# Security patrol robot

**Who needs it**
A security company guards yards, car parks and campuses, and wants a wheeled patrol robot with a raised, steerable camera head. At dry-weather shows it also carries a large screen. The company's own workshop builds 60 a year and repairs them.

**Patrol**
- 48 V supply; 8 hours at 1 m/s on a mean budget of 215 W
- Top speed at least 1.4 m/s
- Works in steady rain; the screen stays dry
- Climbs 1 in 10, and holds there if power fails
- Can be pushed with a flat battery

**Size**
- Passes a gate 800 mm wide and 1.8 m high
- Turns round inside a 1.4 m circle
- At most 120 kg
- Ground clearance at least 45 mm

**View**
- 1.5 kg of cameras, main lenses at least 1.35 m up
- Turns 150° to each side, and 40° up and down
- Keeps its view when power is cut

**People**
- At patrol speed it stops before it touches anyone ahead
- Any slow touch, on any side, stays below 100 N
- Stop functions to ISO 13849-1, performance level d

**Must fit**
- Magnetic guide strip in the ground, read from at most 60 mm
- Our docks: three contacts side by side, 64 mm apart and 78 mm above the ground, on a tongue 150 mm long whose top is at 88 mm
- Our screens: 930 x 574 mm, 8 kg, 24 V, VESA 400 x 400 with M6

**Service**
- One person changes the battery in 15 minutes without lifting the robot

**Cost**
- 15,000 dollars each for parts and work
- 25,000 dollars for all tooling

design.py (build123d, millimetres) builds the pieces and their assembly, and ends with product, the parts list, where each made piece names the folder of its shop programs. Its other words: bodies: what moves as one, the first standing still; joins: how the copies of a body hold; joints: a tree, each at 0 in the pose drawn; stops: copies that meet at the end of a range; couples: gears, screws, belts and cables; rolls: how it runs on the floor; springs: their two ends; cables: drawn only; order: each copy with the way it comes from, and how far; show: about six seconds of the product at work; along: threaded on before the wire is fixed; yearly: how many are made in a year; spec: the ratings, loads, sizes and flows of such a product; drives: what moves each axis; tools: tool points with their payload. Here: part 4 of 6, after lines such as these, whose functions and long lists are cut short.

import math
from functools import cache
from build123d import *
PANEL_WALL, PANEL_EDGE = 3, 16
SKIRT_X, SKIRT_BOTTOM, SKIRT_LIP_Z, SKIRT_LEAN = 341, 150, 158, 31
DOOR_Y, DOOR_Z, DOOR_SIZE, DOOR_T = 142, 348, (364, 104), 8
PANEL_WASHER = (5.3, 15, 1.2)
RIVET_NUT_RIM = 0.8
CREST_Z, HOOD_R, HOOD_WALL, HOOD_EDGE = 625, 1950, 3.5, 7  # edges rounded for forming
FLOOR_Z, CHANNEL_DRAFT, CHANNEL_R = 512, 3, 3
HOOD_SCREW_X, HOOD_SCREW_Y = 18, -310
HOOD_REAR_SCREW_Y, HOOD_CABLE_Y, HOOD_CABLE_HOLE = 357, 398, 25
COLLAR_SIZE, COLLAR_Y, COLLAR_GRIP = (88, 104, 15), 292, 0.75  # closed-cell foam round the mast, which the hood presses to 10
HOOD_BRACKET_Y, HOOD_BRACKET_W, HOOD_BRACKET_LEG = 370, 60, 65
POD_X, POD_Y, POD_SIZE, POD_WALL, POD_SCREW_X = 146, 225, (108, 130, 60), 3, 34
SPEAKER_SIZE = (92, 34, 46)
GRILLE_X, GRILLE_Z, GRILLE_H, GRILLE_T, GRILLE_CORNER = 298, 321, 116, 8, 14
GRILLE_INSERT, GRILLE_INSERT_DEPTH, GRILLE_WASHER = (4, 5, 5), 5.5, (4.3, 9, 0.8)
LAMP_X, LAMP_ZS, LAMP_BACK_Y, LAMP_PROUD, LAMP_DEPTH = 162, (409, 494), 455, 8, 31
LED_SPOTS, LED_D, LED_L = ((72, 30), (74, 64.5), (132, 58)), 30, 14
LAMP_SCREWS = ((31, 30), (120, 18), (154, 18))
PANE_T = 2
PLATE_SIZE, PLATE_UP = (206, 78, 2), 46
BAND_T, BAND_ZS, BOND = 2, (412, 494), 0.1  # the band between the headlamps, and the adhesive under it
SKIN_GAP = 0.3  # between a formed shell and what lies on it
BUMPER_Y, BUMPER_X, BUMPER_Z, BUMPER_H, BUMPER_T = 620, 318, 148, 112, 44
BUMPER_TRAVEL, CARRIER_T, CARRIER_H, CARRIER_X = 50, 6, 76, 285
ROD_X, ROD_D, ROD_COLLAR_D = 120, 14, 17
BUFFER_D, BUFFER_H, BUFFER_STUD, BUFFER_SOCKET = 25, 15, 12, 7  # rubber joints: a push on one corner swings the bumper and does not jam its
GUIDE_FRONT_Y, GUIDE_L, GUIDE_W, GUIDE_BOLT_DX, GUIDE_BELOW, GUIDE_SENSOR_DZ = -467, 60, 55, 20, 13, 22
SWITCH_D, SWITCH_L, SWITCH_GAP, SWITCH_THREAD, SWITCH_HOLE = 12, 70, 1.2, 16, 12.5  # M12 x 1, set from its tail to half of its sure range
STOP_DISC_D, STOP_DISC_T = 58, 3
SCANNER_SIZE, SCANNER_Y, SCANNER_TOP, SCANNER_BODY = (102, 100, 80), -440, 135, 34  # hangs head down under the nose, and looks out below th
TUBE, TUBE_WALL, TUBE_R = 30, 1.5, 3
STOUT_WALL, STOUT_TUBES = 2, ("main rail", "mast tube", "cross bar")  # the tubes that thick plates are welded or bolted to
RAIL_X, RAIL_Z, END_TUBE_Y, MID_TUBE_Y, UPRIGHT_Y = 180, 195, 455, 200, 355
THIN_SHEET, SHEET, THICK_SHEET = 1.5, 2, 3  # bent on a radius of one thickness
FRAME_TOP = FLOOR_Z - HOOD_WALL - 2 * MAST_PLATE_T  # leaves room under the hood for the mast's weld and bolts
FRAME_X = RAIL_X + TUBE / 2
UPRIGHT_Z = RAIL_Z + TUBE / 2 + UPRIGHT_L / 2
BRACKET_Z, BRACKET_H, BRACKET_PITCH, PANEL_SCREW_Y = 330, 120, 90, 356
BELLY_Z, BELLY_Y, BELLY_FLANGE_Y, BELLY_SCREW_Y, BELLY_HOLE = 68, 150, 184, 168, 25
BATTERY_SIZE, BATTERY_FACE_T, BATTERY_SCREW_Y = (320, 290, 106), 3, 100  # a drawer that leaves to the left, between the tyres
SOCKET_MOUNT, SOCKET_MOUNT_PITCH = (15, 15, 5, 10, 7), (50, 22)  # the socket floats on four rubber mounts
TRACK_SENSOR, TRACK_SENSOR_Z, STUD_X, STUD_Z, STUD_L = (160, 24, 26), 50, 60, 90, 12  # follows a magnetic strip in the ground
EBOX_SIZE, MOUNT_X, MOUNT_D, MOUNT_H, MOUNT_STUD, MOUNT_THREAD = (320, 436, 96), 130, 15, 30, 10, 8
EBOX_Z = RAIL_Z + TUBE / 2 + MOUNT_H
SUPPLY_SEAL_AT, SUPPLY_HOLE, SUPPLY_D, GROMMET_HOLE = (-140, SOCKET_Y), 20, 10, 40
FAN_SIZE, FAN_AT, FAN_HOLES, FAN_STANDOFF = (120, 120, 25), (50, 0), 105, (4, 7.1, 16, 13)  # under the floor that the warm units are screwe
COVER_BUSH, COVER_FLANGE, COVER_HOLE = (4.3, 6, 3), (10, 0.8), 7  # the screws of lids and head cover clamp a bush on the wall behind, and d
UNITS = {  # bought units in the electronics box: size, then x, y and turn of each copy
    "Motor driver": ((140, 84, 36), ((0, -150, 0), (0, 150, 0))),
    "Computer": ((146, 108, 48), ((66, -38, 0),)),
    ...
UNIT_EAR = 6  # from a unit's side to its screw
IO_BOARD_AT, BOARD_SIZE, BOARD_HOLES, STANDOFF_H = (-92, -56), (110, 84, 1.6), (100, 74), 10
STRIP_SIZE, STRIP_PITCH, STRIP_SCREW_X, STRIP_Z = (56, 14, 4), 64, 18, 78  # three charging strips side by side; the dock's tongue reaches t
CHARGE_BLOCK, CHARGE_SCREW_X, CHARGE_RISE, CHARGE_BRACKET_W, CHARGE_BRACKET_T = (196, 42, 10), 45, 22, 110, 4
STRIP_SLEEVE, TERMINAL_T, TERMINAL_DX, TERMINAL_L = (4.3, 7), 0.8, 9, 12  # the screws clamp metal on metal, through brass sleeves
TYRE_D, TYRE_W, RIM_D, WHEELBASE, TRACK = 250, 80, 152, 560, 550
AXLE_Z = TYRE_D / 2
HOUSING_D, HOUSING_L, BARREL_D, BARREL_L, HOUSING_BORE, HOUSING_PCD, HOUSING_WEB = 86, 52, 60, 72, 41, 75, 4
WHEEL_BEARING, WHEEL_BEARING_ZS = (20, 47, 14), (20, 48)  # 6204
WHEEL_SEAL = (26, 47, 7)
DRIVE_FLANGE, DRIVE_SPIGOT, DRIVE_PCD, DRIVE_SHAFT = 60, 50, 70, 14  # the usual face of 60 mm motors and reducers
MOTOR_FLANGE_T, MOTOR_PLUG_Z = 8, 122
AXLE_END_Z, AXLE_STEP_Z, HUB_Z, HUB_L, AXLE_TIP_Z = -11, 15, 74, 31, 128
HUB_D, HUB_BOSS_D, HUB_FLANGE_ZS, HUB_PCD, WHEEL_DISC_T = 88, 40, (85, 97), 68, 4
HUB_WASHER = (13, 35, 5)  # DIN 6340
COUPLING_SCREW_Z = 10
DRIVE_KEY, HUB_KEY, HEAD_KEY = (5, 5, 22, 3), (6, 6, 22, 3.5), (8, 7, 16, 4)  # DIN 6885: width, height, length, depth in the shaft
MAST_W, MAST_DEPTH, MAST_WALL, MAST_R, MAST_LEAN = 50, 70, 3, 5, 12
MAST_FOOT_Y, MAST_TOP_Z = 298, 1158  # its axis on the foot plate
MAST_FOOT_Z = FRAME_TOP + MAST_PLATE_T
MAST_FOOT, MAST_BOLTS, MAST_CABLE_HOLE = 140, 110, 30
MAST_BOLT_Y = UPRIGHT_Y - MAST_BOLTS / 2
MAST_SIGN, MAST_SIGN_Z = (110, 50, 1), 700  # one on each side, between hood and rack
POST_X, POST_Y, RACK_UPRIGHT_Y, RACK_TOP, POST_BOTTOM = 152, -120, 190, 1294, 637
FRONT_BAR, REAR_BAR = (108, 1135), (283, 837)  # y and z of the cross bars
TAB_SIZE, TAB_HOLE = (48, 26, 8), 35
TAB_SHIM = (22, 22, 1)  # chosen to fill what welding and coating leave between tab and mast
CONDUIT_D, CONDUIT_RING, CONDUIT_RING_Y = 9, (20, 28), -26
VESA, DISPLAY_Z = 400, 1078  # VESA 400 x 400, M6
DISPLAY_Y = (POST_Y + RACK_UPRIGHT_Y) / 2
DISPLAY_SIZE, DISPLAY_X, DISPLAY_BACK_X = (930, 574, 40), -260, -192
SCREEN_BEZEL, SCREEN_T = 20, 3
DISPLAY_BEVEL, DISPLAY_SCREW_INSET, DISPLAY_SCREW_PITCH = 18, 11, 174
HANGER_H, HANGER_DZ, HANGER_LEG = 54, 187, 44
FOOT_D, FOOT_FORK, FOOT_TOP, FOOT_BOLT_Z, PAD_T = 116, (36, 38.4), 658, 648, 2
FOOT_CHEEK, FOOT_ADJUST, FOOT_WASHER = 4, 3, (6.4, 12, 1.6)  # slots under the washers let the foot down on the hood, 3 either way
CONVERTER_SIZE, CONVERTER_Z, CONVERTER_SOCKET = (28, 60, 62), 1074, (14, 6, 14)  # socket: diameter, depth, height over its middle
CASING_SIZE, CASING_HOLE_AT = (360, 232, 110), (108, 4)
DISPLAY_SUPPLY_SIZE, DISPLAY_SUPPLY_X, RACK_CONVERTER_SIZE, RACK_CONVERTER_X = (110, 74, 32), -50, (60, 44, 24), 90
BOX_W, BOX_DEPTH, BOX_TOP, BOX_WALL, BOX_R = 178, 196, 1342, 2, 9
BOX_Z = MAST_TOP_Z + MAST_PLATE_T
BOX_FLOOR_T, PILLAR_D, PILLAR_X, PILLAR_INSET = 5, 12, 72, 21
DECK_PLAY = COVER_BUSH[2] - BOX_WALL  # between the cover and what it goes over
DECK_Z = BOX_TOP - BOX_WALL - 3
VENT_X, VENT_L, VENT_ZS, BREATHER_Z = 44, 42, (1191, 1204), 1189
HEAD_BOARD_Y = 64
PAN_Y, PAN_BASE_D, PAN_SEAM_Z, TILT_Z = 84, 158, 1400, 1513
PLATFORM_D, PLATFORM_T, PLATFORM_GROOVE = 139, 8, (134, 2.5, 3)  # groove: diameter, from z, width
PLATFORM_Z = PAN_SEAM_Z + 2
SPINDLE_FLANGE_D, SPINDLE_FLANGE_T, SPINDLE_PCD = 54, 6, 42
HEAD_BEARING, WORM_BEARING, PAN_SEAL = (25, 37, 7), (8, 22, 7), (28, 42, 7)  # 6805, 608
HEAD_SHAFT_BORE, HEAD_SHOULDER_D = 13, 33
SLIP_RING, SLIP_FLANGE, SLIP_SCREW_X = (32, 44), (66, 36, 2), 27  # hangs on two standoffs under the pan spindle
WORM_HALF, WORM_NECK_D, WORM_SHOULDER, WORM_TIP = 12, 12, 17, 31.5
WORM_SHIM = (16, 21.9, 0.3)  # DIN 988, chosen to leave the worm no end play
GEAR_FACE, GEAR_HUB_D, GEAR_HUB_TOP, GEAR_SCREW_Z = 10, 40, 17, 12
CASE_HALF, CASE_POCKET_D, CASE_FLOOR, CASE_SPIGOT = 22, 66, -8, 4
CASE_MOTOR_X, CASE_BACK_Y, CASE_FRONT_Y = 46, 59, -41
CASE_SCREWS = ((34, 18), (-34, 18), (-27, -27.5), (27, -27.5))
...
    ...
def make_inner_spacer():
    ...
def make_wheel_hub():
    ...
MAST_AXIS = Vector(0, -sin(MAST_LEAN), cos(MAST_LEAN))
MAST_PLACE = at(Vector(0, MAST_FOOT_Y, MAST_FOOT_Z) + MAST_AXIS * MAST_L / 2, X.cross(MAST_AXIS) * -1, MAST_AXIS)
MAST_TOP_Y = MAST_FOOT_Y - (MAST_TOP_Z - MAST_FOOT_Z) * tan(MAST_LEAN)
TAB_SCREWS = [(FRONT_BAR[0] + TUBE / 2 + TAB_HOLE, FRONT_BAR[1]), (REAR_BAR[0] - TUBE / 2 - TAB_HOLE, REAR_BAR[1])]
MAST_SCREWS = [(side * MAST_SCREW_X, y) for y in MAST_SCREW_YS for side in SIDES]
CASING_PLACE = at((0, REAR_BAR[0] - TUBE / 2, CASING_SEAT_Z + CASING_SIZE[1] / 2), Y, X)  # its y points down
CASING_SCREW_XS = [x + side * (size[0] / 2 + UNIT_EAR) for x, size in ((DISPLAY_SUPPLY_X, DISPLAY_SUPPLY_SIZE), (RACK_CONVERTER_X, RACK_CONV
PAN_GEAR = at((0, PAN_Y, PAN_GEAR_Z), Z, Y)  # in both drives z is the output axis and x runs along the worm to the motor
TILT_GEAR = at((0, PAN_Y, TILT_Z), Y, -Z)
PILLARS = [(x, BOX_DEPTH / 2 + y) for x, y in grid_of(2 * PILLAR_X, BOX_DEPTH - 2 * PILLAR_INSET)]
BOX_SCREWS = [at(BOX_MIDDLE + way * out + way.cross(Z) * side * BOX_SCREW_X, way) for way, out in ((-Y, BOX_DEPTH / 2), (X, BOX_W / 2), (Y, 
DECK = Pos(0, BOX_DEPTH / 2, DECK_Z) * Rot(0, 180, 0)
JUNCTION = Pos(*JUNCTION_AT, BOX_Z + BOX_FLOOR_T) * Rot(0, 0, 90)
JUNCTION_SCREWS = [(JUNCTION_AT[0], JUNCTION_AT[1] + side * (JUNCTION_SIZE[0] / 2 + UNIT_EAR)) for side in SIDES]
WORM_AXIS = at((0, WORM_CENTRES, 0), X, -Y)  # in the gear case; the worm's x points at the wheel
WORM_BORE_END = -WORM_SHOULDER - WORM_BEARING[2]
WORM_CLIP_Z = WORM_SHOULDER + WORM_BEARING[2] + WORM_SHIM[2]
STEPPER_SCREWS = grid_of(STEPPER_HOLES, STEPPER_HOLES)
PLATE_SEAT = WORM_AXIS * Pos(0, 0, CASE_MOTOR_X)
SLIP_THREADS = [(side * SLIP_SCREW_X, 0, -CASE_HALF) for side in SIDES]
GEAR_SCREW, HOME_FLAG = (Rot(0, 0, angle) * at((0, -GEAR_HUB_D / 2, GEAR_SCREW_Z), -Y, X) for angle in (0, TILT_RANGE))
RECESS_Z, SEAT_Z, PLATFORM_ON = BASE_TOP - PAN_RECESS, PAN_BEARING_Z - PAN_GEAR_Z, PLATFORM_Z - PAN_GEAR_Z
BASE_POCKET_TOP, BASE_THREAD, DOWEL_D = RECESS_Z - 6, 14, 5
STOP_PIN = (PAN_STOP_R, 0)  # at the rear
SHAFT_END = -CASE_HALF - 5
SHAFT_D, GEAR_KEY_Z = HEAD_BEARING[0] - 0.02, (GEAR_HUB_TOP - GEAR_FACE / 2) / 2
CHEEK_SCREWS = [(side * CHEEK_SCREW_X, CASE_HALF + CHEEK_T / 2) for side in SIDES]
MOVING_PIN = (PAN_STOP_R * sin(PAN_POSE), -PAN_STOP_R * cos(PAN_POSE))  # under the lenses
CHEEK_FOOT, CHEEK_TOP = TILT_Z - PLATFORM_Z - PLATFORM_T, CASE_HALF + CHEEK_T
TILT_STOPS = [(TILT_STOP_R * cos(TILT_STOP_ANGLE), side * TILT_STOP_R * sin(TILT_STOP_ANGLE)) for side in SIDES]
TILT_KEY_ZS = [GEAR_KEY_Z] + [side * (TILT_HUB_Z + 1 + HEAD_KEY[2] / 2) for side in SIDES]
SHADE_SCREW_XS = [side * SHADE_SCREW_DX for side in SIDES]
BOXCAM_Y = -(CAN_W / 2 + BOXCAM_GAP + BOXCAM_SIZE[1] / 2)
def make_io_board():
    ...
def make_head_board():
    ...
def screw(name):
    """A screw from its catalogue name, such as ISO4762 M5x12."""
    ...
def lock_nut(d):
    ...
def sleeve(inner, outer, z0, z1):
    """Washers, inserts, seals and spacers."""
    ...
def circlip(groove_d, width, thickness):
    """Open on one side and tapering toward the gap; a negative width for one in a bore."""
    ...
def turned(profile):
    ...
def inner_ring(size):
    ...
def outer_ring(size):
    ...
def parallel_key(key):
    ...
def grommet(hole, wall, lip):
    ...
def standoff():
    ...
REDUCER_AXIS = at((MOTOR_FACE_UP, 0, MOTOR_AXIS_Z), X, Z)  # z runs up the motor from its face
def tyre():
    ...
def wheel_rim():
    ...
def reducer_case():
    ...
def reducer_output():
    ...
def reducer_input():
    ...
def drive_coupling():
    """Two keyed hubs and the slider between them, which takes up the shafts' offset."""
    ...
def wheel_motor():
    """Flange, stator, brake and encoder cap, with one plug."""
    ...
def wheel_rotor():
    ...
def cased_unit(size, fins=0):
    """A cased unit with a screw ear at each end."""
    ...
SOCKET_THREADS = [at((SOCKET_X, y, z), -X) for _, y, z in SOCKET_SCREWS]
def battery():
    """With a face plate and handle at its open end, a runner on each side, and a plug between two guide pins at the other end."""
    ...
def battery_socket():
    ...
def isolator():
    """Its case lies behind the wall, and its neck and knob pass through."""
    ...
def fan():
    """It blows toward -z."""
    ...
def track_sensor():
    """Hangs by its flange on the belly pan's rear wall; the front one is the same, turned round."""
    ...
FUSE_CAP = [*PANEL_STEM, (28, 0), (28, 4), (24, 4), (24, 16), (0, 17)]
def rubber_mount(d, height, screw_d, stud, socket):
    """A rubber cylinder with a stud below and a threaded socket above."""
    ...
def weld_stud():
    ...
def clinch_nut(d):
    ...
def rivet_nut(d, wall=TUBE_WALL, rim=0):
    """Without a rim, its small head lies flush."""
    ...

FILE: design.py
def speaker():
    with BuildPart() as unit:
        prism(speaker_outline(), POD_FRONT, -POD_WALL)
        boss([POD_FRONT.location * Pos(0, 4 + SPEAKER_SIZE[2] / 2, -SPEAKER_SIZE[1])], 34, SPEAKER_SIZE[1] - 1)
    return unit.part


DISPLAY_PLANE = Plane((DISPLAY_X, DISPLAY_Y, DISPLAY_Z), x_dir=Y, z_dir=X)  # z runs from the screen to the back
DISPLAY_DEPTH = DISPLAY_BACK_X - DISPLAY_X


def display():
    width, height, rim = DISPLAY_SIZE
    with BuildPart() as case:
        rounded_box(Plane.XY, (width, height, rim - DISPLAY_BEVEL), 10)
        extrude(case.faces().sort_by(Axis.Z)[-1], DISPLAY_BEVEL, taper=26)
        drill([(side * (width / 2 - DISPLAY_SCREW_INSET), k * DISPLAY_SCREW_PITCH, rim) for side in SIDES for k in (-1.5, -0.5, 0.5, 1.5)], -Z, 8, DISPLAY_BEVEL - 4)  # its case's screws
        extrude(Plane.XY.offset(rim) * outline([(x, y) for x, y in ((-400, -250), (400, -250), (400, 240), (-400, 240))], 40), DISPLAY_DEPTH - rim, dir=Z, taper=35)
        for side in SIDES:  # its loudspeakers
            extrude(Plane.XY.offset(rim) * Pos(side * 340, -212) * outline([(-90, -60), (90, -60), (90, 60), (-90, 60)], 25), DISPLAY_DEPTH - rim + 6, dir=Z, taper=25)
        rounded_box(Plane.XY, (width - 2 * SCREEN_BEZEL, height - 2 * SCREEN_BEZEL, SCREEN_T + 1), 1, Mode.SUBTRACT)
        drill([(x, y, DISPLAY_DEPTH) for x, y in grid_of(VESA, VESA)], -Z, 6, 12)
    return case.part


def display_screen():
    with BuildPart() as glass:
        rounded_box(Plane.XY.offset(1), (DISPLAY_SIZE[0] - 2 * SCREEN_BEZEL, DISPLAY_SIZE[1] - 2 * SCREEN_BEZEL, SCREEN_T), 1)
    return glass.part


BLOCK_Z = CAN_ZS[0] + CAN_WALLS[1]


def camera_block():
    with BuildPart() as camera:
        rounded_box(Plane.XY.offset(BLOCK_Z), BLOCK_SIZE, 3)
        boss([at((0, 0, WINDOW_Z), -X)], WINDOW_D - 2, CAN_XS[1] - 8)
        rounded_box(Plane.YZ.offset(BLOCK_SIZE[0] / 2), (*BLOCK_SOCKET[1:], BLOCK_SOCKET[0]), 1)
        drill([(x, 0, BLOCK_Z) for x in BLOCK_SCREW_XS], Z, 4, 11)
    return camera.part


BOXCAM_PLACE = Pos(0, BOXCAM_Y, CAN_ZS[0] + BOXCAM_SIZE[2] / 2)


def box_camera():
    length, width, height = BOXCAM_SIZE
    with BuildPart() as camera:
        rounded_box(Plane.YZ.offset(-length / 2), (width, height, length), 7)
        chamfer(camera.edges().group_by(Axis.X)[0] + camera.edges().group_by(Axis.X)[-1], 3)
        for side in SIDES:  # the seam of its two shells steps up at a status window
            face = Plane.XZ.offset(side * width / 2 - 2)
            prism(outline([(-length / 2, -6), (-40, -6), (-40, -4), (-length / 2, -4)]), face, 4, Mode.SUBTRACT)
            prism(outline([(-42, -6), (-18, -6), (-6, 6), (length / 2, 6), (length / 2, 8), (-30, 8)]), face, 4, Mode.SUBTRACT)
        rounded_box(Plane((length / 2, -BOXCAM_TERMINALS[1] / 2, BOXCAM_TERMINALS[2]), x_dir=Y, z_dir=X), (*BOXCAM_TERMINALS[1:], BOXCAM_TERMINALS[0]), 1)
        drill([(x, 0, -height / 2) for x in BOXCAM_SCREW_XS], Z, 6.35, 10)  # tripod threads, 1/4-20
        drill([(-length / 2, 0, 0)], X, 25.4, 5)  # CS mount, 1 inch x 32
    return camera.part


def box_lens():
    with BuildPart() as lens:
        turn([(0, -4), (25.4, -4), (25.4, 0), (LENS_D + 2, 0), (LENS_D + 2, 8), (LENS_D - 2, 8), (LENS_D - 2, 12), (LENS_D, 12), (LENS_D, 34), (LENS_D - 2, 34), (LENS_D - 2, 37),
              (LENS_D + 1, 37), (LENS_D + 1, LENS_L), (LENS_D - 5, LENS_L), (LENS_D - 9, LENS_L - 5), (0, LENS_L - 3)])
        block((-13, 13), (-LENS_D / 2 - 6, 0), (12, 30))  # the iris drive
        boss([at((0, 0, LENS_LOCK[2]), -X)], LENS_LOCK[0], LENS_D / 2 + LENS_LOCK[1])
    return lens.part


def proximity_switch(length, d=8):
    """Its thread has a pitch of 1; it senses at z = 0."""
    return turned([(0, 0), (d, 0), (d, length), (0, length)])


def bumper_switch():
    """With two flats at its tail, to set it by."""
    with BuildPart() as switch:
        add(proximity_switch(SWITCH_L, SWITCH_D))
        for side in SIDES:
            block((side * (SWITCH_D / 2 - 0.5), side * (SWITCH_D / 2 + 1)), (-5, 5), (SWITCH_L - 5, SWITCH_L), Mode.SUBTRACT)
    return switch.part


def window():
    return turned([(0, 0), (WINDOW_D + 8, 0), (WINDOW_D + 8, 3), (0, 3)])


# ---------------------------------------------------------------- where each copy stands
FLIP = Rot(180, 0, 0)
ENDS = [Pos(), Rot(0, 0, 180)]  # nose, tail
CORNERS = {"front left": (1, -1), "front right": (-1, -1), "rear left": (1, 1), "rear right": (-1, 1)}
CORNER_TURNS = [Pos(), Rot(0, 180, 0), Rot(180, 0, 0), Rot(0, 0, 180)]
DRIVES = [at((i * FRAME_X, j * WHEELBASE / 2, AXLE_Z), X * i, Z) for i, j in CORNERS.values()]
MOTORS = [drive * REDUCER_AXIS for drive in DRIVES]
GEARS = [PAN_GEAR, TILT_GEAR]
WORMS = [gear * WORM_AXIS for gear in GEARS]
MOTOR_PLATES = [gear * PLATE_SEAT for gear in GEARS]
STEPPERS = [plate * Pos(0, 0, MOTOR_PLATE_T) for plate in MOTOR_PLATES]
EBOX = Pos(0, 0, EBOX_Z)
TRAYS = ((EBOX, EBOX_SIZE), (CASING_PLACE, CASING_SIZE))
LIDS = [tray * Pos(0, 0, size[2] + LID_RIM_Z) * Rot(0, 180, 0) for tray, size in TRAYS]
LID_BUSHES = [tray * at((x + math.copysign(COVER_BUSH[2], x), y, z), X * x) for tray, size in TRAYS for x, y, z in lid_screws(size)]
FAN = EBOX * at((*FAN_AT, -FAN_STANDOFF[2]), -Z, X)
BOARDS = [EBOX * Pos(*IO_BOARD_AT, SHEET + STANDOFF_H), Pos(0, HEAD_BOARD_Y, BOX_Z + BOX_FLOOR_T + STANDOFF_H)]
RODS = [end * at((side * ROD_X, -ROD_Y, BUMPER_Z), Y, X) for end in ENDS for side in SIDES]
GUIDES = [rod * Pos(0, 0, SPRING_FITTED) for rod in RODS]
CHARGER = at((0, END_FACE_Y + CHARGE_BRACKET_T, STRIP_Z), Y, X)
SCANNER = at((0, SCANNER_Y, SCANNER_TOP), -Z, X)
SLIP_PLACE = PAN_GEAR * Pos(0, 0, -CASE_HALF - STANDOFF_H) * FLIP
LAMP_SIDES = [(end, side) for end in ENDS for side in SIDES]
HANGERS = [Pos(0, DISPLAY_Y, DISPLAY_Z + dz * HANGER_DZ) * turned_to * Pos(POST_X, POST_Y - DISPLAY_Y - TUBE / 2) for turned_to in CORNER_TURNS for dz in SIDES]
CONVERTER = at((POST_X - TUBE / 2, POST_Y, CONVERTER_Z), -X, Z)
CASING_FLOOR = CASING_PLACE * at((0, CASING_SIZE[1] / 2 - SHEET, CASING_SIZE[2] / 2), -Y, X)
DISPLAY_SUPPLY, RACK_CONVERTER = (CASING_FLOOR * Pos(x, 0) for x in (DISPLAY_SUPPLY_X, RACK_CONVERTER_X))
UNIT_EARS = [EBOX * place for places in UNIT_SCREWS.values() for place in places] + [CASING_FLOOR * Pos(x, 0) for x in CASING_SCREW_XS]  # the last four are in the rear casing
CONVERTER_EARS = [CONVERTER * Pos(side * (CONVERTER_SIZE[2] / 2 + UNIT_EAR), 0) for side in SIDES]
RING_AT = at((POST_X - TUBE / 2, CONDUIT_RING_Y, FRONT_BAR[1] - TUBE), -X, Z)
STRIP_BACKS = [CHARGER * at((x, y, 0), -Z, -X) for x, y in STRIP_SCREWS]  # the even ones carry a terminal
BRACKET_SCREWS = [bracket_screw(side, y) for side in SIDES for y in HOOD_BRACKET_YS]
BATTERY_NUTS = [at((side * FRAME_X, j * BATTERY_SCREW_Y, RAIL_Z), X * side) for side in SIDES for j in SIDES]
BELLY_NUTS = [at((side * RAIL_X, j * BELLY_SCREW_Y, RAIL_Z - TUBE / 2), -Z) for side in SIDES for j in SIDES]
TAB_X = MAST_W / 2 + TAB_SHIM[2]
PLATFORM = Pos(0, PAN_Y, PLATFORM_Z)
HEAD_HALVES = [Pos(0, PAN_Y) * end for end in ENDS]
TILT_ENDS = [TILT_GEAR * FLIP, TILT_GEAR]  # near side, far side
CANS = [Pos(0, PAN_Y + side * CAN_Y, TILT_Z) for side in (-1, 1)]
CAN_TURNS = [can * end for can, end in zip(CANS, ENDS)]
CAN_ENDS = [can * at((side * CAN_XS[1], 0, 0), X * side, Y * side) for can in CANS for side in (-1, 1)]
TUBE_TOP = RAIL_Z + TUBE / 2
BAR_BOLTS = [(side * POST_X, y, z) for y, z in (FRONT_BAR, REAR_BAR) for side in SIDES]
FOOT_FACES = [at((side * POST_X, POST_Y + way * FOOT_FORK[1] / 2, FOOT_BOLT_Z), Y * way) for side in SIDES for way in (-1, 1)]


def each(frames, *places):
    """These places in every frame, frame by frame."""
    return [frame * place for frame in frames for place in places]


def points_at(points, z=0, way=Z):
    return [at((x, y, z), way) for x, y in points]


def in_keyseat(shaft_d, key, z):
    return at((shaft_d / 2 - key[3], 0, z), X, Z)


PLACES = {
    "Main rail": each(ENDS, at((RAIL_X, 0, RAIL_Z), Z, Y)),
    "Top rail": [at((side * RAIL_X, 0, FRAME_TOP - TUBE / 2), Z * side, Y) for side in SIDES],
    "End tube": each(ENDS, Pos(0, -END_TUBE_Y, RAIL_Z)),
    "Middle tube": each(ENDS, Pos(0, -MID_TUBE_Y, RAIL_Z)),
    "Hood tube": [Pos(0, HOOD_SCREW_Y, FRAME_TOP - TUBE / 2)],
    "Mast tube": [Pos(0, MAST_BOLT_Y + side * MAST_BOLTS / 2, FRAME_TOP - TUBE / 2) for side in SIDES],
    "Upright": [at((i * RAIL_X, j * UPRIGHT_Y, UPRIGHT_Z), Y, Z) for i, j in CORNERS.values()],
    "Drive plate": DRIVES,
    "Frame sleeve": each(ENDS, *[Pos(x, -END_TUBE_Y, RAIL_Z) for x in GUIDE_BOLT_XS]) + [Pos(x, MAST_BOLT_Y + y, FRAME_TOP - TUBE / 2) for x, y in grid_of(MAST_BOLTS, MAST_BOLTS)],
    "Rail rivet nut": BATTERY_NUTS[:2] + BELLY_NUTS[:2] + BATTERY_NUTS[2:] + BELLY_NUTS[2:],
    "Top rail rivet nut": BRACKET_SCREWS,
    "Cross tube rivet nut": points_at(MOUNTS, TUBE_TOP) + [Pos(x, y, FRAME_TOP) for x, y, _ in HOOD_SCREWS[:2]],
    "End tube rivet nut": each(ENDS, *END_NUTS),
    "Upright rivet nut": [place for i, j in CORNERS.values() for side in SIDES for place in (
        at((i * FRAME_X, j * UPRIGHT_Y, GRILLE_Z + side * STAY_SCREW_DZ), X * i), at((i * RAIL_X, j * (UPRIGHT_Y - TUBE / 2), BRACKET_Z + side * BRACKET_PITCH / 2), Y * -j))],
    # wheel drives
    "Bearing housing": DRIVES,
    "Axle": DRIVES,
    "Wheel bearing inner ring": each(DRIVES, *[Pos(0, 0, z) for z in WHEEL_BEARING_ZS]),
    "Wheel bearing outer ring": each(DRIVES, *[Pos(0, 0, z) for z in WHEEL_BEARING_ZS]),
    "Inner spacer": each(DRIVES, Pos(0, 0, WHEEL_BEARING_ZS[1] - SPACER_L)),
    "Outer spacer": each(DRIVES, Pos(0, 0, WHEEL_BEARING_ZS[1] - SPACER_L)),
    "Axle circlip": each(DRIVES, Pos(0, 0, WHEEL_BEARING_ZS[0] - 1.3)),
    "Housing circlip": each(DRIVES, Pos(0, 0, HOUSING_GROOVE[1])),
    "Axle seal": each(DRIVES, Pos(0, 0, BARREL_L - WHEEL_SEAL[2])),
    "Coupling key": each(DRIVES, in_keyseat(DRIVE_SHAFT, DRIVE_KEY, AXLE_KEY_ZS[0])),
    "Hub key": each(DRIVES, in_keyseat(20, HUB_KEY, AXLE_KEY_ZS[1])),
    "Housing screw": each(DRIVES, *points_at(ring_of(HOUSING_PCD, 0), -HOUSING_L, -Z)),
    "Reducer case": DRIVES,
    "Reducer output": DRIVES,
    "Reducer input": MOTORS,
    "Wheel motor": MOTORS,
    "Wheel motor rotor": MOTORS,
    "Motor screw": each(MOTORS, *points_at(ring_of(DRIVE_PCD), MOTOR_FLANGE_T)),
    "Drive coupling": each(DRIVES, Pos(0, 0, COUPLING_Z)),
    "Coupling set screw": each(DRIVES, at((0, (DRIVE_SHAFT - FIT) / 2 + 6, COUPLING_Z + COUPLING_SCREW_Z), Y)),
    "Reducer screw": each(DRIVES, *points_at(ring_of(DRIVE_PCD))),
    "Wheel hub": DRIVES,
    "Hub washer": each(DRIVES, Pos(0, 0, HUB_Z + HUB_L)),
    "Hub nut": each(DRIVES, Pos(0, 0, HUB_Z + HUB_L + HUB_WASHER[2])),
    "Wheel rim": DRIVES,
    "Tyre": DRIVES,
    "Wheel bolt": each(DRIVES, *points_at(ring_of(HUB_PCD), HUB_FLANGE_ZS[1] + WHEEL_DISC_T)),
    # supply and electronics
    "Belly pan": [Pos(0, 0, BELLY_Z)],
    "Belly grommet": [at(BELLY_HOLE_AT, -Y)],
    "Belly screw": each(BELLY_NUTS + BATTERY_NUTS[2:], Pos(0, 0, SHEET)),
    "Battery socket": [Pos()],
    "Socket mount": SOCKET_THREADS,
    "Socket screw": [at(point, -X) for point in SOCKET_SCREWS],
    "Battery isolator": [ISOLATOR_AT],
    "Battery": [Pos()],
    "Battery screw": each(BATTERY_NUTS[:2], Pos(0, 0, BATTERY_FACE_T)),
    "Track sensor": ENDS,
    "Sensor stud": STUDS,
    "Stud nut": each(STUDS, Pos(0, 0, 2 * SHEET)),
    "Rubber mount": points_at(MOUNTS, TUBE_TOP),
    "Electronics box": [EBOX],
    "Mount screw": points_at(MOUNTS, EBOX_Z + SHEET),
    **{name: each([EBOX], *places) for name, places in UNIT_PLACES.items()},
    "Unit screw": each(UNIT_EARS, Pos(0, 0, SHEET)),
    "Unit nut": each(UNIT_EARS, Pos(0, 0, -SHEET) * FLIP),
    "Standoff nut": points_at(IO_STANDOFFS, EBOX_Z, -Z),
    "Lid nut": [tray * at((x - math.copysign(SHEET, x), y, z), X * -x) for tray, size in TRAYS for x, y, z in lid_screws(size)],
    "Standoff": each(BOARDS, *points_at(grid_of(*BOARD_HOLES), -STANDOFF_H)),
    "IO board": BOARDS[:1],
    "Head board": BOARDS[1:],
    "Board screw": each(BOARDS, *points_at(grid_of(*BOARD_HOLES), BOARD_SIZE[2])),
    "Supply seal": [EBOX * Pos(*SUPPLY_SEAL_AT)],
    "Front cable seal": [EBOX * ENTRIES[-1]],
    "Rear cable seal": [EBOX * ENTRIES[1]],
    "Branch fuse": [EBOX * BRANCH_FUSE_AT],
    "Fan standoff": points_at(FAN_STANDOFFS, EBOX_Z, -Z),
    "Fan": [FAN],
    "Fan screw": each([FAN], *points_at(grid_of(FAN_HOLES, FAN_HOLES), FAN_SIZE[2])),
    "Grommet": [CASING_PLACE * Pos(*CASING_HOLE_AT)],
    "Electronics lid": LIDS[:1],
    "Lid gasket": [LIDS[0] * Pos(0, 0, THIN_SHEET)],
    "Lid bush": LID_BUSHES,
    "Lid screw": each(LID_BUSHES, Pos(0, 0, COVER_FLANGE[1])),
    "Charging bracket": [CHARGER * Pos(0, 0, -CHARGE_BRACKET_T)],
    "Charging nut": each([CHARGER], *points_at(CHARGE_SCREWS, -CHARGE_BRACKET_T, -Z)),
    "Charging block": [CHARGER],
    "Charging block screw": each([CHARGER], *points_at(CHARGE_SCREWS, CHARGE_BLOCK[2])),
    "Charging strip": [CHARGER * Pos(k * STRIP_PITCH, 0, CHARGE_BLOCK[2]) for k in (-1, 0, 1)],
    "Strip screw": each([CHARGER], *points_at(STRIP_SCREWS, CHARGE_BLOCK[2] + STRIP_SIZE[2])),
    "Strip sleeve": each(STRIP_BACKS, FLIP),
    "Strip washer": STRIP_BACKS,
    "Strip terminal": each(STRIP_BACKS[::2], Pos(0, 0, GRILLE_WASHER[2])),
    "Strip nut": [back * Pos(0, 0, GRILLE_WASHER[2] + TERMINAL_T * (n % 2 == 0)) for n, back in enumerate(STRIP_BACKS)],
    # safety scanner and bumpers
    "Scanner bracket": [Pos()],
    "Safety scanner": [SCANNER],
    "Scanner screw": [Pos(point) * Pos(0, 0, THICK_SHEET) for point in SCANNER_SCREWS],
    "End screw": [end * nut * Pos(0, 0, t) for end, t in zip(ENDS, (THICK_SHEET, CHARGE_BRACKET_T)) for nut in END_NUTS],
    "Chin plate": each(ENDS, Pos(0, 0, TUBE_TOP)),
    "Rod guide": GUIDES,
    "Guide bolt": each(ENDS, *points_at([(x, -END_TUBE_Y) for x in GUIDE_BOLT_XS], TUBE_TOP + THIN_SHEET)),
    "Lock nut": each(ENDS, *points_at([(x, -END_TUBE_Y) for x in GUIDE_BOLT_XS], BUMPER_Z - GUIDE_BELOW, -Z))
    + each(FOOT_FACES[1::2], Pos(0, 0, FOOT_WASHER[2]))
    + [at((x, y, z - 1.5 * TUBE), -Z) for x, y, z in BAR_BOLTS],
    "Bumper switch": each(GUIDES, Pos(0, -GUIDE_SENSOR_DZ, GUIDE_L - SWITCH_GAP) * FLIP),
    "Switch nut": each(GUIDES, Pos(0, -GUIDE_SENSOR_DZ) * FLIP),
    "Bumper": ENDS,
    "Bumper carrier": ENDS,
    "Bumper rod": RODS,
    "Bumper buffer": each(RODS, FLIP),
    "Bumper spring": RODS,
    "Stop disc": each(RODS, Pos(0, 0, ROD_L)),
    "Rod screw, thread lock": each(RODS, Pos(0, 0, -BUFFER_H - CARRIER_T) * FLIP, Pos(0, 0, ROD_L + STOP_DISC_T)),
    # shells
    "End shell": ENDS,
    "Grille": ENDS,
    "Grille backing": ENDS,
    "Grille insert": each(ENDS, *[screw * Pos(0, 0, GRILLE_BACK) * FLIP for screw in GRILLE_SCREWS]),
    "Grille washer": each(ENDS, *[screw * Pos(0, 0, -PANEL_WALL - THICK_SHEET) * FLIP for screw in GRILLE_SCREWS]),
    "Grille screw": each(ENDS, *[screw * Pos(0, 0, -PANEL_WALL - THICK_SHEET - GRILLE_WASHER[2]) * FLIP for screw in GRILLE_SCREWS]),
    "Ultrasonic sensor": each(ENDS, *[at(point, -Y) for point in SONARS]),
    "Left lamp housing": ENDS,
    "Right lamp housing": ENDS,
    "LED spot": [end * led_seat(side, n) for end, side in LAMP_SIDES for n in range(len(LED_SPOTS))],
    "Headlamp pane": [on_lamp(side, 0, 0, LAMP_PROUD - PANE_T / 2) * Rot(0, 90 - 90 * side, 0) for side in SIDES],
    "Tail lamp pane": [ENDS[1] * on_lamp(side, 0, 0, LAMP_PROUD - PANE_T / 2) * Rot(0, 90 - 90 * side, 0) for side in SIDES],
    "Lamp screw": [end * on_lamp(side, u, v, -PANEL_WALL) * FLIP for end, side in LAMP_SIDES for u, v in LAMP_SCREWS],
    "Nose band": [Pos()],
    "Nose plate": [on_lamp(0, 0, PLATE_UP, BAND_T + 2 * BOND)],
    "Nose stay": each([Pos(0, 0, GRILLE_Z)], *CORNER_TURNS),
    "Stay screw": [at((i * (FRAME_X + THICK_SHEET), j * UPRIGHT_Y, GRILLE_Z + side * STAY_SCREW_DZ), X * i) for i, j in CORNERS.values() for side in SIDES],
    "Panel bracket": each([Pos(0, 0, BRACKET_Z)], *CORNER_TURNS),
    "Bracket nut": each(each([Pos(0, 0, BRACKET_Z)], *CORNER_TURNS), *[at((SKIRT_X - PANEL_WALL - SHEET, -PANEL_SCREW_Y, side * BRACKET_PITCH / 2), -X) for side in SIDES]),
    "Bracket screw": [at((i * RAIL_X, j * (UPRIGHT_Y - TUBE / 2 - SHEET), BRACKET_Z + side * BRACKET_PITCH / 2), Y * -j) for i, j in CORNERS.values() for side in SIDES],
    "Left side panel": [Pos()],
    "Right side panel": [Pos()],
    "Panel washer": [at((side * SKIRT_X, y, z), X * side) for side in SIDES for y, z in PANEL_SCREWS],
    "Panel screw": [at((side * (SKIRT_X + PANEL_WASHER[2]), y, z), X * side) for side in SIDES for y, z in PANEL_SCREWS],
    "Brake release button": [RELEASE_AT],
    "Button collar": [RELEASE_AT],
    "Rivet nut": [at((side * SKIRT_X, y, z), X * side) for side in SIDES for y, z in DOOR_NUTS],
    "Side door": [at((side * (SKIRT_X + RIVET_NUT_RIM), DOOR_Y, DOOR_Z), X * side, Y) for side in SIDES],
    "Door screw": [at((side * (SKIRT_X + RIVET_NUT_RIM + DOOR_T), y, z), X * side) for side in SIDES for y, z in DOOR_NUTS],
    "Left hood": [Pos()],
    "Right hood": [Pos()],
    "Hood bracket": [under_hood(side, end * HOOD_BRACKET_Y) for side in SIDES for end in SIDES],
    "Foot bracket": [under_hood(side, POST_Y) for side in SIDES],
    "Hood side screw": each(BRACKET_SCREWS, Pos(0, 0, THICK_SHEET)),
    "Hood block": [Pos(0, HOOD_SCREW_Y, FRAME_TOP)],
    "Hood spacer": [Pos(0, HOOD_REAR_SCREW_Y, MAST_FOOT_Z)],
    "Mast collar": each([Pos(0, COLLAR_Y, MAST_FOOT_Z + COLLAR_SIZE[2] / 2)], *CORNER_TURNS[:2]),
    "Channel floor": [Pos(0, 0, FLOOR_Z)],
    "Hood front screw": [Pos(p) * Pos(0, 0, SHEET) for p in HOOD_SCREWS[:2]],
    "Hood rear screw": [Pos(p) * Pos(0, 0, SHEET) for p in HOOD_SCREWS[2:]],
    "Hood grommet": [Pos(0, HOOD_CABLE_Y, FLOOR_Z)],
    "Speaker pod": PODS,
    "Speaker": PODS,
    "Pod insert": each(PODS, *[Pos(side * POD_SCREW_X, 0, SKIN_GAP) * FLIP for side in SIDES]),
    "Pod screw": each(PODS, *[Pos(side * POD_SCREW_X, 0, -HOOD_WALL) * FLIP for side in SIDES]),
    "Stop button": STOP_BUTTONS,
    "Key switch": [KEY_SWITCH_AT],
    "Antenna": [ANTENNA_AT],
    "Reset button": [RESET_AT],
    "Panel nut": each([STOP_BUTTONS[0], KEY_SWITCH_AT, RESET_AT, STOP_BUTTONS[1], ANTENNA_AT], Pos(0, 0, -HOOD_WALL - 0.05) * FLIP)
    + [RELEASE_AT * Pos(0, 0, -PANEL_WALL) * FLIP, EBOX * BRANCH_FUSE_AT * Pos(0, 0, -SHEET) * FLIP, ISOLATOR_AT],
    # mast and rack
    "Mast": [MAST_PLACE],
    "Mast foot": [Pos(0, MAST_BOLT_Y, FRAME_TOP)],
    "Mast top plate": [Pos(0, 0, MAST_TOP_Z)],
    "Mast sign": [at((side * MAST_W / 2, MAST_FOOT_Y - (MAST_SIGN_Z - MAST_FOOT_Z) * tan(MAST_LEAN), MAST_SIGN_Z), X * side, MAST_AXIS) for side in SIDES],
    "Mast rivet nut": [at((side * MAST_W / 2, y, z), X * side) for y, z in TAB_SCREWS for side in SIDES],
    "Mast bush": [at((0, MAST_FOOT_Y, FRAME_TOP), -Z), Pos(0, MAST_TOP_Y, BOX_Z + BOX_FLOOR_T)],
    "Mast bolt": [Pos(x, MAST_BOLT_Y + y, MAST_FOOT_Z) for x, y in grid_of(MAST_BOLTS, MAST_BOLTS)],
    "Mast nut": [at((x, MAST_BOLT_Y + y, FRAME_TOP - TUBE), -Z) for x, y in grid_of(MAST_BOLTS, MAST_BOLTS)],
    "Mast apron": [Pos(0, 0, FLOOR_Z)],
    "Apron rivet nut": [Pos(point) for point in APRON_SCREWS],
    "Apron screw": [Pos(point) * Pos(0, 0, SHEET) for point in APRON_SCREWS],

    "Cross bar": [Pos(0, *FRONT_BAR), Pos(0, *REAR_BAR)],
    "Mast tab": [at((side * (TAB_X + TAB_SIZE[2] / 2), y + way * TUBE / 2, z), X, Y * way) for (y, z), way in zip((FRONT_BAR, REAR_BAR), SIDES) for side in SIDES],
    "Tab shim": [at((side * MAST_W / 2, y, z), X * side, -Z) for y, z in TAB_SCREWS for side in SIDES],
    "Tab screw": [at((side * (TAB_X + TAB_SIZE[2]), y, z), X * side) for y, z in TAB_SCREWS for side in SIDES],
    "Rack post": [at((side * POST_X, POST_Y, (RACK_TOP + POST_BOTTOM) / 2), X * -side, Z) for side in SIDES],
    "Rack upright": [at((side * POST_X, RACK_UPRIGHT_Y, RACK_TOP - TUBES["rack upright"][0] / 2), X, Z) for side in SIDES],
    "Upper rail": [at((side * POST_X, DISPLAY_Y, FRONT_BAR[1] - TUBE), Z, Y) for side in SIDES],
    "Lower rail": [at((side * POST_X, (POST_Y + REAR_BAR[0] + TUBE) / 2, REAR_BAR[1] - TUBE), Z, Y) for side in SIDES],
    "Rack sleeve": [Pos(x, y, z - drop) for drop in (0, TUBE) for x, y, z in BAR_BOLTS] + [at((side * POST_X, POST_Y, FOOT_BOLT_Z), Y) for side in SIDES],
    "Post rivet nut": [*CONVERTER_EARS, RING_AT],
    "Conduit ring": [RING_AT],
    "Display hanger": HANGERS,
    "Tube plug": [Pos(side * POST_X, y, RACK_TOP) for side in SIDES for y in (POST_Y, RACK_UPRIGHT_Y)],
    "Post foot": [Pos(side * POST_X, POST_Y) for side in SIDES],
    "Foot pad": [on_hood(side * POST_X, POST_Y) for side in SIDES],
    "Foot washer": FOOT_FACES,
    "Foot bolt": each(FOOT_FACES[::2], Pos(0, 0, FOOT_WASHER[2])),
    "Bar bolt": [Pos(x, y, z + TUBE / 2 + SHEET * (y == REAR_BAR[0])) for x, y, z in BAR_BOLTS],
    "Rear casing": [CASING_PLACE],
    "Casing lid": LIDS[1:],
    "Rack converter 24 V": [DISPLAY_SUPPLY],
    "Rack converter": [RACK_CONVERTER],
    "Video converter": [CONVERTER],
    "Converter screw": each(CONVERTER_EARS, Pos(0, 0, SHEET)),
    "Display": [DISPLAY_PLANE.location],
    "Display screen": [DISPLAY_PLANE.location],
    "Display screw": each([DISPLAY_PLANE.location], *points_at(grid_of(VESA, VESA), DISPLAY_DEPTH + THICK_SHEET)),
    # head box
    "Box floor": [Pos(0, 0, BOX_Z)],
    "Box floor screw": points_at(MAST_SCREWS, BOX_Z + BOX_FLOOR_T),
    "Camera junction": [JUNCTION],
    "Junction screw": points_at(JUNCTION_SCREWS, BOX_Z + BOX_FLOOR_T + SHEET),
    "Box pillar": points_at(PILLARS, BOX_Z + BOX_FLOOR_T),
    "Pillar screw": points_at(PILLARS, BOX_Z, -Z) + points_at(PILLARS, DECK_Z),
    "Box deck": [DECK],
    "Box front": [Pos()],
    "Box back": [Pos(0, BOX_DEPTH) * ENDS[1]],
    "Box top": [Pos(0, 0, BOX_TOP - BOX_WALL)],
    "Cover nut": each(BOX_SCREWS, Pos(0, 0, -BOX_WALL - DECK_PLAY - THICK_SHEET) * FLIP),
    "Cover bush": BOX_SCREWS,
    "Cover screw": each(BOX_SCREWS, Pos(0, 0, COVER_FLANGE[1])),
    "Breather plug": [at((0, 0, BREATHER_Z), -Y), EBOX * EBOX_BREATHER_AT],
    # the two worm drives
    "Gear case": GEARS,
    "Worm": WORMS,
    "Worm bearing inner ring": each(WORMS, Pos(0, 0, WORM_BORE_END), Pos(0, 0, WORM_SHOULDER)),
    "Worm bearing outer ring": each(WORMS, Pos(0, 0, WORM_BORE_END), Pos(0, 0, WORM_SHOULDER)),
    "Worm shim": each(WORMS, Pos(0, 0, WORM_CLIP_Z - WORM_SHIM[2])),
    "Worm circlip": each(WORMS, Pos(0, 0, WORM_CLIP_Z)),
    "Beam coupler": WORMS,
    "Coupler set screw": each(WORMS, *[at((-d / 2 - 4, 0, z), -X) for d, z in zip((WORM_BEARING[0], 5), COUPLER_SCREW_XS)]),
    "Stepper motor": STEPPERS,
    "Stepper rotor": STEPPERS,
    "Motor plate": MOTOR_PLATES,
    "Stepper screw": each(MOTOR_PLATES, *points_at(STEPPER_SCREWS, 0, -Z)),
    "Motor plate screw": each(STEPPERS, *points_at(MOTOR_PLATE_SCREWS)),
    "Worm wheel": GEARS,
    "Worm wheel set screw": each(GEARS, at((0, -SHAFT_D / 2 - 6, GEAR_SCREW_Z), -Y)),
    "Home flag": each(GEARS, HOME_FLAG),
    "Pan spacer": [PAN_GEAR * Pos(0, 0, GEAR_HUB_TOP)],
    "Tilt spacer": [TILT_GEAR * Pos(0, 0, GEAR_HUB_TOP)],
    "Home sensor": each(GEARS, at((0, -HOME_SENSOR_R, GEAR_SCREW_Z), -Y)),
    "Sensor nut": each(GEARS, at((0, CASE_FRONT_Y, GEAR_SCREW_Z), -Y, X)),
    "Gear case screw": each([PAN_GEAR, TILT_GEAR], *points_at(CASE_SCREWS, -CASE_HALF, -Z)),
    "Head key": [PAN_GEAR * in_keyseat(HEAD_BEARING[0], HEAD_KEY, GEAR_KEY_Z), *[TILT_GEAR * in_keyseat(HEAD_BEARING[0], HEAD_KEY, z) for z in TILT_KEY_ZS]],
    "Head bearing inner ring": (head_bearings := [PAN_GEAR * Pos(0, 0, -CASE_HALF), PAN_GEAR * Pos(0, 0, SEAT_Z), TILT_GEAR * Pos(0, 0, -CASE_HALF), TILT_GEAR * Pos(0, 0, CHEEK_TOP - HEAD_BEARING[2])]),
    "Head bearing outer ring": head_bearings,
    "Shaft circlip": [*each(GEARS, Pos(0, 0, -CASE_HALF - 1.3)), TILT_GEAR * Pos(0, 0, CHEEK_TOP + 0.1)],
    # pan
    "Pan base": [PAN_GEAR],
    "Pan seal": [PAN_GEAR * Pos(0, 0, RECESS_Z - PAN_SEAL[2])],
    "Pan spindle": [PAN_GEAR],
    "Slip ring standoff": [PAN_GEAR * at(point, -Z, X) for point in SLIP_THREADS],
    "Slip ring": [SLIP_PLACE],
    "Slip ring rotor": [SLIP_PLACE],
    "Slip ring sleeve": [PAN_GEAR * Pos(0, 0, SHAFT_END)],
    "Slip ring screw": [SLIP_PLACE * Pos(x, y, SLIP_FLANGE[2]) for x, y, _ in SLIP_THREADS],
    "Pan platform": [PLATFORM],
    "Stop pin": [PAN_GEAR * Pos(*STOP_PIN, BASE_POCKET_TOP), PLATFORM * Pos(*MOVING_PIN, PLATFORM_T - 12)],
    "Platform screw": each([PLATFORM], *points_at(ring_of(SPINDLE_PCD), PLATFORM_T)),
    "Cheek screw": each([PLATFORM], *points_at(CHEEK_SCREWS, 0, -Z)),
    "Tilt cheek": [TILT_GEAR],
    "Head shell": HEAD_HALVES,
    "Shell gasket": [at((0, PAN_Y, TILT_Z), -Y, X)],
    "Shell insert": each(HEAD_HALVES, *[at((NECK_SCREW_X, -NECK_SEAM, z), Y) for z in NECK_SCREW_ZS]),
    "Shell screw": each(HEAD_HALVES, *[at((-NECK_SCREW_X, -NECK_SCREW_SEAT, z), -Y) for z in NECK_SCREW_ZS]),
    # tilt
    "Tilt shaft": [TILT_GEAR],
    "Tilt stop pin": each([TILT_GEAR], *points_at(TILT_STOPS, TILT_STOP_Z + DOWEL_D / 2 - TILT_PIN_L), at((HEAD_SHAFT_BORE / 2, 0, TILT_STOP_Z), X)),
    "Cable bush": [TILT_GEAR * at((SHAFT_D / 2, 0, TILT_CABLE_Z), X), *each(CAN_TURNS, at((0, CAN_W / 2, 0), Y))],
    "V-ring": each(TILT_ENDS, Pos(0, 0, NECK_HALF)),
    "Tilt hub": each(TILT_ENDS, Pos(0, 0, TILT_HUB_Z)),
    "Hub cross screw": each(TILT_ENDS, at((-TILT_HUB_D / 2, 0, TILT_HUB_Z + TILT_HUB_SCREW_Z), -X)),
    "Hub screw": each(TILT_ENDS, *points_at(ring_of(TILT_PCD), TILT_HUB_Z + TILT_HUB_L - TILT_FLANGE_T, -Z)),
    "Camera tube": CAN_TURNS,
    "Cap gasket": each(CAN_ENDS, Pos(0, 0, (GASKET_SQUEEZED - GASKET_T) / 2)),
    "Front cap": each(CAN_ENDS[::2], Pos(0, 0, GASKET_SQUEEZED)),
    "Rear cap": each(CAN_ENDS[1::2], Pos(0, 0, GASKET_SQUEEZED)),
    "Cap screw": each(CAN_ENDS, *points_at(CAN_PORTS, GASKET_SQUEEZED + CAP_T)),
    "Camera window": [CAN_ENDS[0] * Pos(0, WINDOW_Z, GASKET_SQUEEZED - 3)],
    "Thermal window": [CAN_ENDS[2] * Pos(0, WINDOW_Z, GASKET_SQUEEZED - 3)],
    "Zoom camera": CANS[:1],
    "Thermal camera": CANS[1:],
    "Camera screw": [can * at((x, 0, CAN_ZS[0] - arm), -Z) for can, arm in zip(CANS, (ARM_T, 0)) for x in BLOCK_SCREW_XS],
    "Shade spacer": each(CANS, *[Pos(x, 0, CAN_ZS[1]) for x in SHADE_SCREW_XS]),
    "Sunshade": CAN_TURNS,
    "Shade screw": each(CANS, *[Pos(x, 0, SHADE_TOP + SHADE_T) for x in SHADE_SCREW_XS]),
    "Camera arm": [CANS[0] * Pos(0, 0, CAN_ZS[0] - ARM_T)],
    "Box camera": [CANS[0] * BOXCAM_PLACE],
    "Box camera lens": [CANS[0] * BOXCAM_PLACE * at((-BOXCAM_SIZE[0] / 2, 0, 0), -X, Z)],
    "Box camera screw": [CANS[0] * at((x, BOXCAM_Y, CAN_ZS[0] - ARM_T), -Z) for x in BOXCAM_SCREW_XS],
    "Camera plug": [CANS[0] * BOXCAM_PLACE * at((36, -26, -57), (-cos(35), 0, -sin(35)))],
}

# Every machine screw without a lock nut gets medium thread lock; those that pass through ABS have a nylon patch instead, as thread lock would craze it.
SCREWS = {
    "ISO4762 M3x12": ["Shell screw"],
    "ISO4762 M4x10": ["Hub screw"],
    "ISO4762 M4x12": ["Motor plate screw"],
    "ISO4762 M4x16": ["Cap screw"],
    "ISO4762 M4x35": ["Fan screw"],
    "ISO4762 M5x12": ["Hub cross screw"],
    "ISO4762 M5x16": ["Motor screw", "End screw"],
    "ISO4762 M5x20": ["Charging block screw"],
    "ISO4762 M5x55": ["Gear case screw"],
    "ISO4762 M5x60": ["Reducer screw"],
    "ISO4762 M6x50": ["Foot bolt"],
    "ISO4762 M6x60": ["Housing screw"],
    "ISO4762 M6x70": ["Bar bolt"],
    "ISO4762 M6x90": ["Guide bolt"],
    "ISO4762 M8x16": ["Wheel bolt"],
    "ISO4762 M8x55": ["Mast bolt"],
    "ISO4017 M5x6": ["Home flag"],
    "ISO7380 M3x6": ["Board screw", "Slip ring screw"],
    "ISO7380 M4x8": ["Unit screw", "Junction screw"],
    "ISO7380 M4x10": ["Lid screw", "Cover screw"],
    "ISO7380 M4x12": ["Pod screw", "Apron screw", "Camera screw", "Shade screw", "Converter screw"],
    "ISO7380 M4x14": ["Platform screw", "Grille screw"],
    "ISO7380 M5x8": ["Mount screw", "Socket screw"],
    "ISO7380 M5x10": ["Scanner screw"],
    "ISO7380 M5x12": ["Belly screw", "Panel screw", "Bracket screw", "Pillar screw"],
    "ISO7380 M5x16": ["Battery screw", "Stay screw", "Hood side screw"],
    "ISO7380 M5x20": ["Door screw"],
    "ISO7380 M5x25": ["Hood rear screw"],
    "ISO7380 M5x35": ["Hood front screw"],
    "ISO7380 M6x12": ["Rod screw, thread lock", "Display screw"],
    "UNC 6.35x12.7": ["Box camera screw"],
    "ISO7380 M6x16": ["Box floor screw"],
    "ISO7380 M6x25": ["Tab screw"],
    "ISO10642 M3x10": ["Stepper screw"],
    "ISO10642 M4x25": ["Strip screw"],
    "ISO10642 M6x20": ["Cheek screw"],
    "ISO4026 M4x4": ["Coupler set screw"],
    "ISO4026 M5x6": ["Coupling set screw", "Worm wheel set screw"],
    "TAPPING 2.9x9.5": ["Lamp screw"],
}
SCREW_SIZE = {name: size for size, names in SCREWS.items() for name in names}


def placed(name, piece=None):
    piece = piece or screw(SCREW_SIZE[name])
    return [place * piece for place in PLACES[name]]


if __name__ == "__main__":
    assembly = Compound(children=[
        *placed("Main rail", make_main_rail()),  # Main rail
        *placed("Top rail", make_top_rail()),  # Top rail
        *placed("End tube", make_end_tube()),  # End tube
        *placed("Middle tube", make_middle_tube()),  # Middle tube
        *placed("Hood tube", make_hood_tube()),  # Hood tube
        *placed("Mast tube", make_mast_tube()),  # Mast tube
        *placed("Upright", make_upright()),  # Upright
        *placed("Drive plate", make_drive_plate()),  # Drive plate
        *placed("Frame sleeve", make_frame_sleeve()),  # Frame sleeve
        *placed("Rail rivet nut", rivet_nut(5, STOUT_WALL)),  # Rail rivet nut
        *placed("Top rail rivet nut", rivet_nut(5)),  # Top rail rivet nut
        *placed("Cross tube rivet nut", rivet_nut(5)),  # Cross tube rivet nut
        *placed("End tube rivet nut", rivet_nut(5)),  # End tube rivet nut
        *placed("Upright rivet nut", rivet_nut(5)),  # Upright rivet nut
        *placed("Bearing housing", make_bearing_housing()),  # Bearing housing
        *placed("Axle", make_axle()),  # Axle
        *placed("Wheel bearing inner ring", inner_ring(WHEEL_BEARING)),  # Wheel bearing inner ring
        *placed("Wheel bearing outer ring", outer_ring(WHEEL_BEARING)),  # Wheel bearing outer ring
        *placed("Inner spacer", make_inner_spacer()),  # Inner spacer
        *placed("Outer spacer", make_outer_spacer()),  # Outer spacer
        *placed("Axle circlip", circlip(AXLE_GROOVE[0], 2.6, 1.2)),  # Axle circlip
        *placed("Housing circlip", circlip(HOUSING_GROOVE[0], -4, 1.75)),  # Housing circlip
        *placed("Axle seal", sleeve(*WHEEL_SEAL[:2], 0, WHEEL_SEAL[2])),  # Axle seal
        *placed("Coupling key", parallel_key(DRIVE_KEY)),  # Coupling key
        *placed("Hub key", parallel_key(HUB_KEY)),  # Hub key
        *placed("Housing screw"),  # Housing screw
        *placed("Reducer case", reducer_case()),  # Reducer case
        *placed("Reducer output", reducer_output()),  # Reducer output
        *placed("Reducer input", reducer_input()),  # Reducer input
        *placed("Wheel motor", wheel_motor()),  # Wheel motor
        *placed("Wheel motor rotor", wheel_rotor()),  # Wheel motor rotor
        *placed("Motor screw"),  # Motor screw
        *placed("Drive coupling", drive_coupling()),  # Drive coupling
        *placed("Coupling set screw"),  # Coupling set screw
        *placed("Reducer screw"),  # Reducer screw
        *placed("Wheel hub", make_wheel_hub()),  # Wheel hub
        *placed("Hub washer", sleeve(*HUB_WASHER[:2], 0, HUB_WASHER[2])),  # Hub washer
        *placed("Hub nut", lock_nut(12)),  # Hub nut
        *placed("Wheel rim", wheel_rim()),  # Wheel rim
        *placed("Tyre", tyre()),  # Tyre
        *placed("Wheel bolt"),  # Wheel bolt
        *placed("Belly pan", make_belly_pan()),  # Belly pan
        *placed("Belly grommet", grommet(BELLY_HOLE, SHEET, 1)),  # Belly grommet
        *placed("Belly screw"),  # Belly screw
        *placed("Battery socket", battery_socket()),  # Battery socket
        *placed("Socket mount", rubber_mount(*SOCKET_MOUNT)),  # Socket mount
        *placed("Socket screw"),  # Socket screw
        *placed("Battery isolator", isolator()),  # Battery isolator
        *placed("Battery", battery()),  # Battery
        *placed("Battery screw"),  # Battery screw
        *placed("Track sensor", track_sensor()),  # Track sensor
        *placed("Sensor stud", turned([(0, 0), (4, 0), (4, STUD_L), (0, STUD_L)])),  # Sensor stud
        *placed("Stud nut", lock_nut(4)),  # Stud nut
        *placed("Rubber mount", rubber_mount(MOUNT_D, MOUNT_H, 5, MOUNT_STUD, MOUNT_THREAD)),  # Rubber mount
        *placed("Electronics box", make_electronics_box()),  # Electronics box
        *placed("Mount screw"),  # Mount screw
        *placed("Motor driver", cased_unit(UNITS["Motor driver"][0], 5)),  # Motor driver
        *placed("Computer", cased_unit(UNITS["Computer"][0], 6)),  # Computer
        *placed("Converter 24 V", cased_unit(UNITS["Converter 24 V"][0], 2)),  # Converter 24 V
        *placed("Converter 12 V", cased_unit(UNITS["Converter 12 V"][0], 2)),  # Converter 12 V
        *placed("Contactor", cased_unit(UNITS["Contactor"][0])),  # Contactor
        *placed("Fuse holder", cased_unit(UNITS["Fuse holder"][0])),  # Fuse holder
        *placed("Safety controller", cased_unit(UNITS["Safety controller"][0])),  # Safety controller
        *placed("Precharge resistor", cased_unit(UNITS["Precharge resistor"][0])),  # Precharge resistor
        *placed("Release battery", cased_unit(UNITS["Release battery"][0])),  # Release battery
        *placed("Brake relay", cased_unit(UNITS["Brake relay"][0])),  # Brake relay
        *placed("Branch fuse", turned(FUSE_CAP)),  # Branch fuse
        *placed("Ethernet switch", cased_unit(UNITS["Ethernet switch"][0])),  # Ethernet switch
        *placed("Unit screw"),  # Unit screw
        *placed("Unit nut", clinch_nut(4)),  # Unit nut
        *placed("Standoff nut", clinch_nut(3)),  # Standoff nut
        *placed("Lid nut", clinch_nut(4)),  # Lid nut
        *placed("Standoff", standoff()),  # Standoff
        *placed("IO board", make_io_board()),  # IO board
        *placed("Head board", make_head_board()),  # Head board
        *placed("Board screw"),  # Board screw
        *placed("Fan standoff", weld_stud()),  # Fan standoff
        *placed("Fan", fan()),  # Fan
        *placed("Fan screw"),  # Fan screw
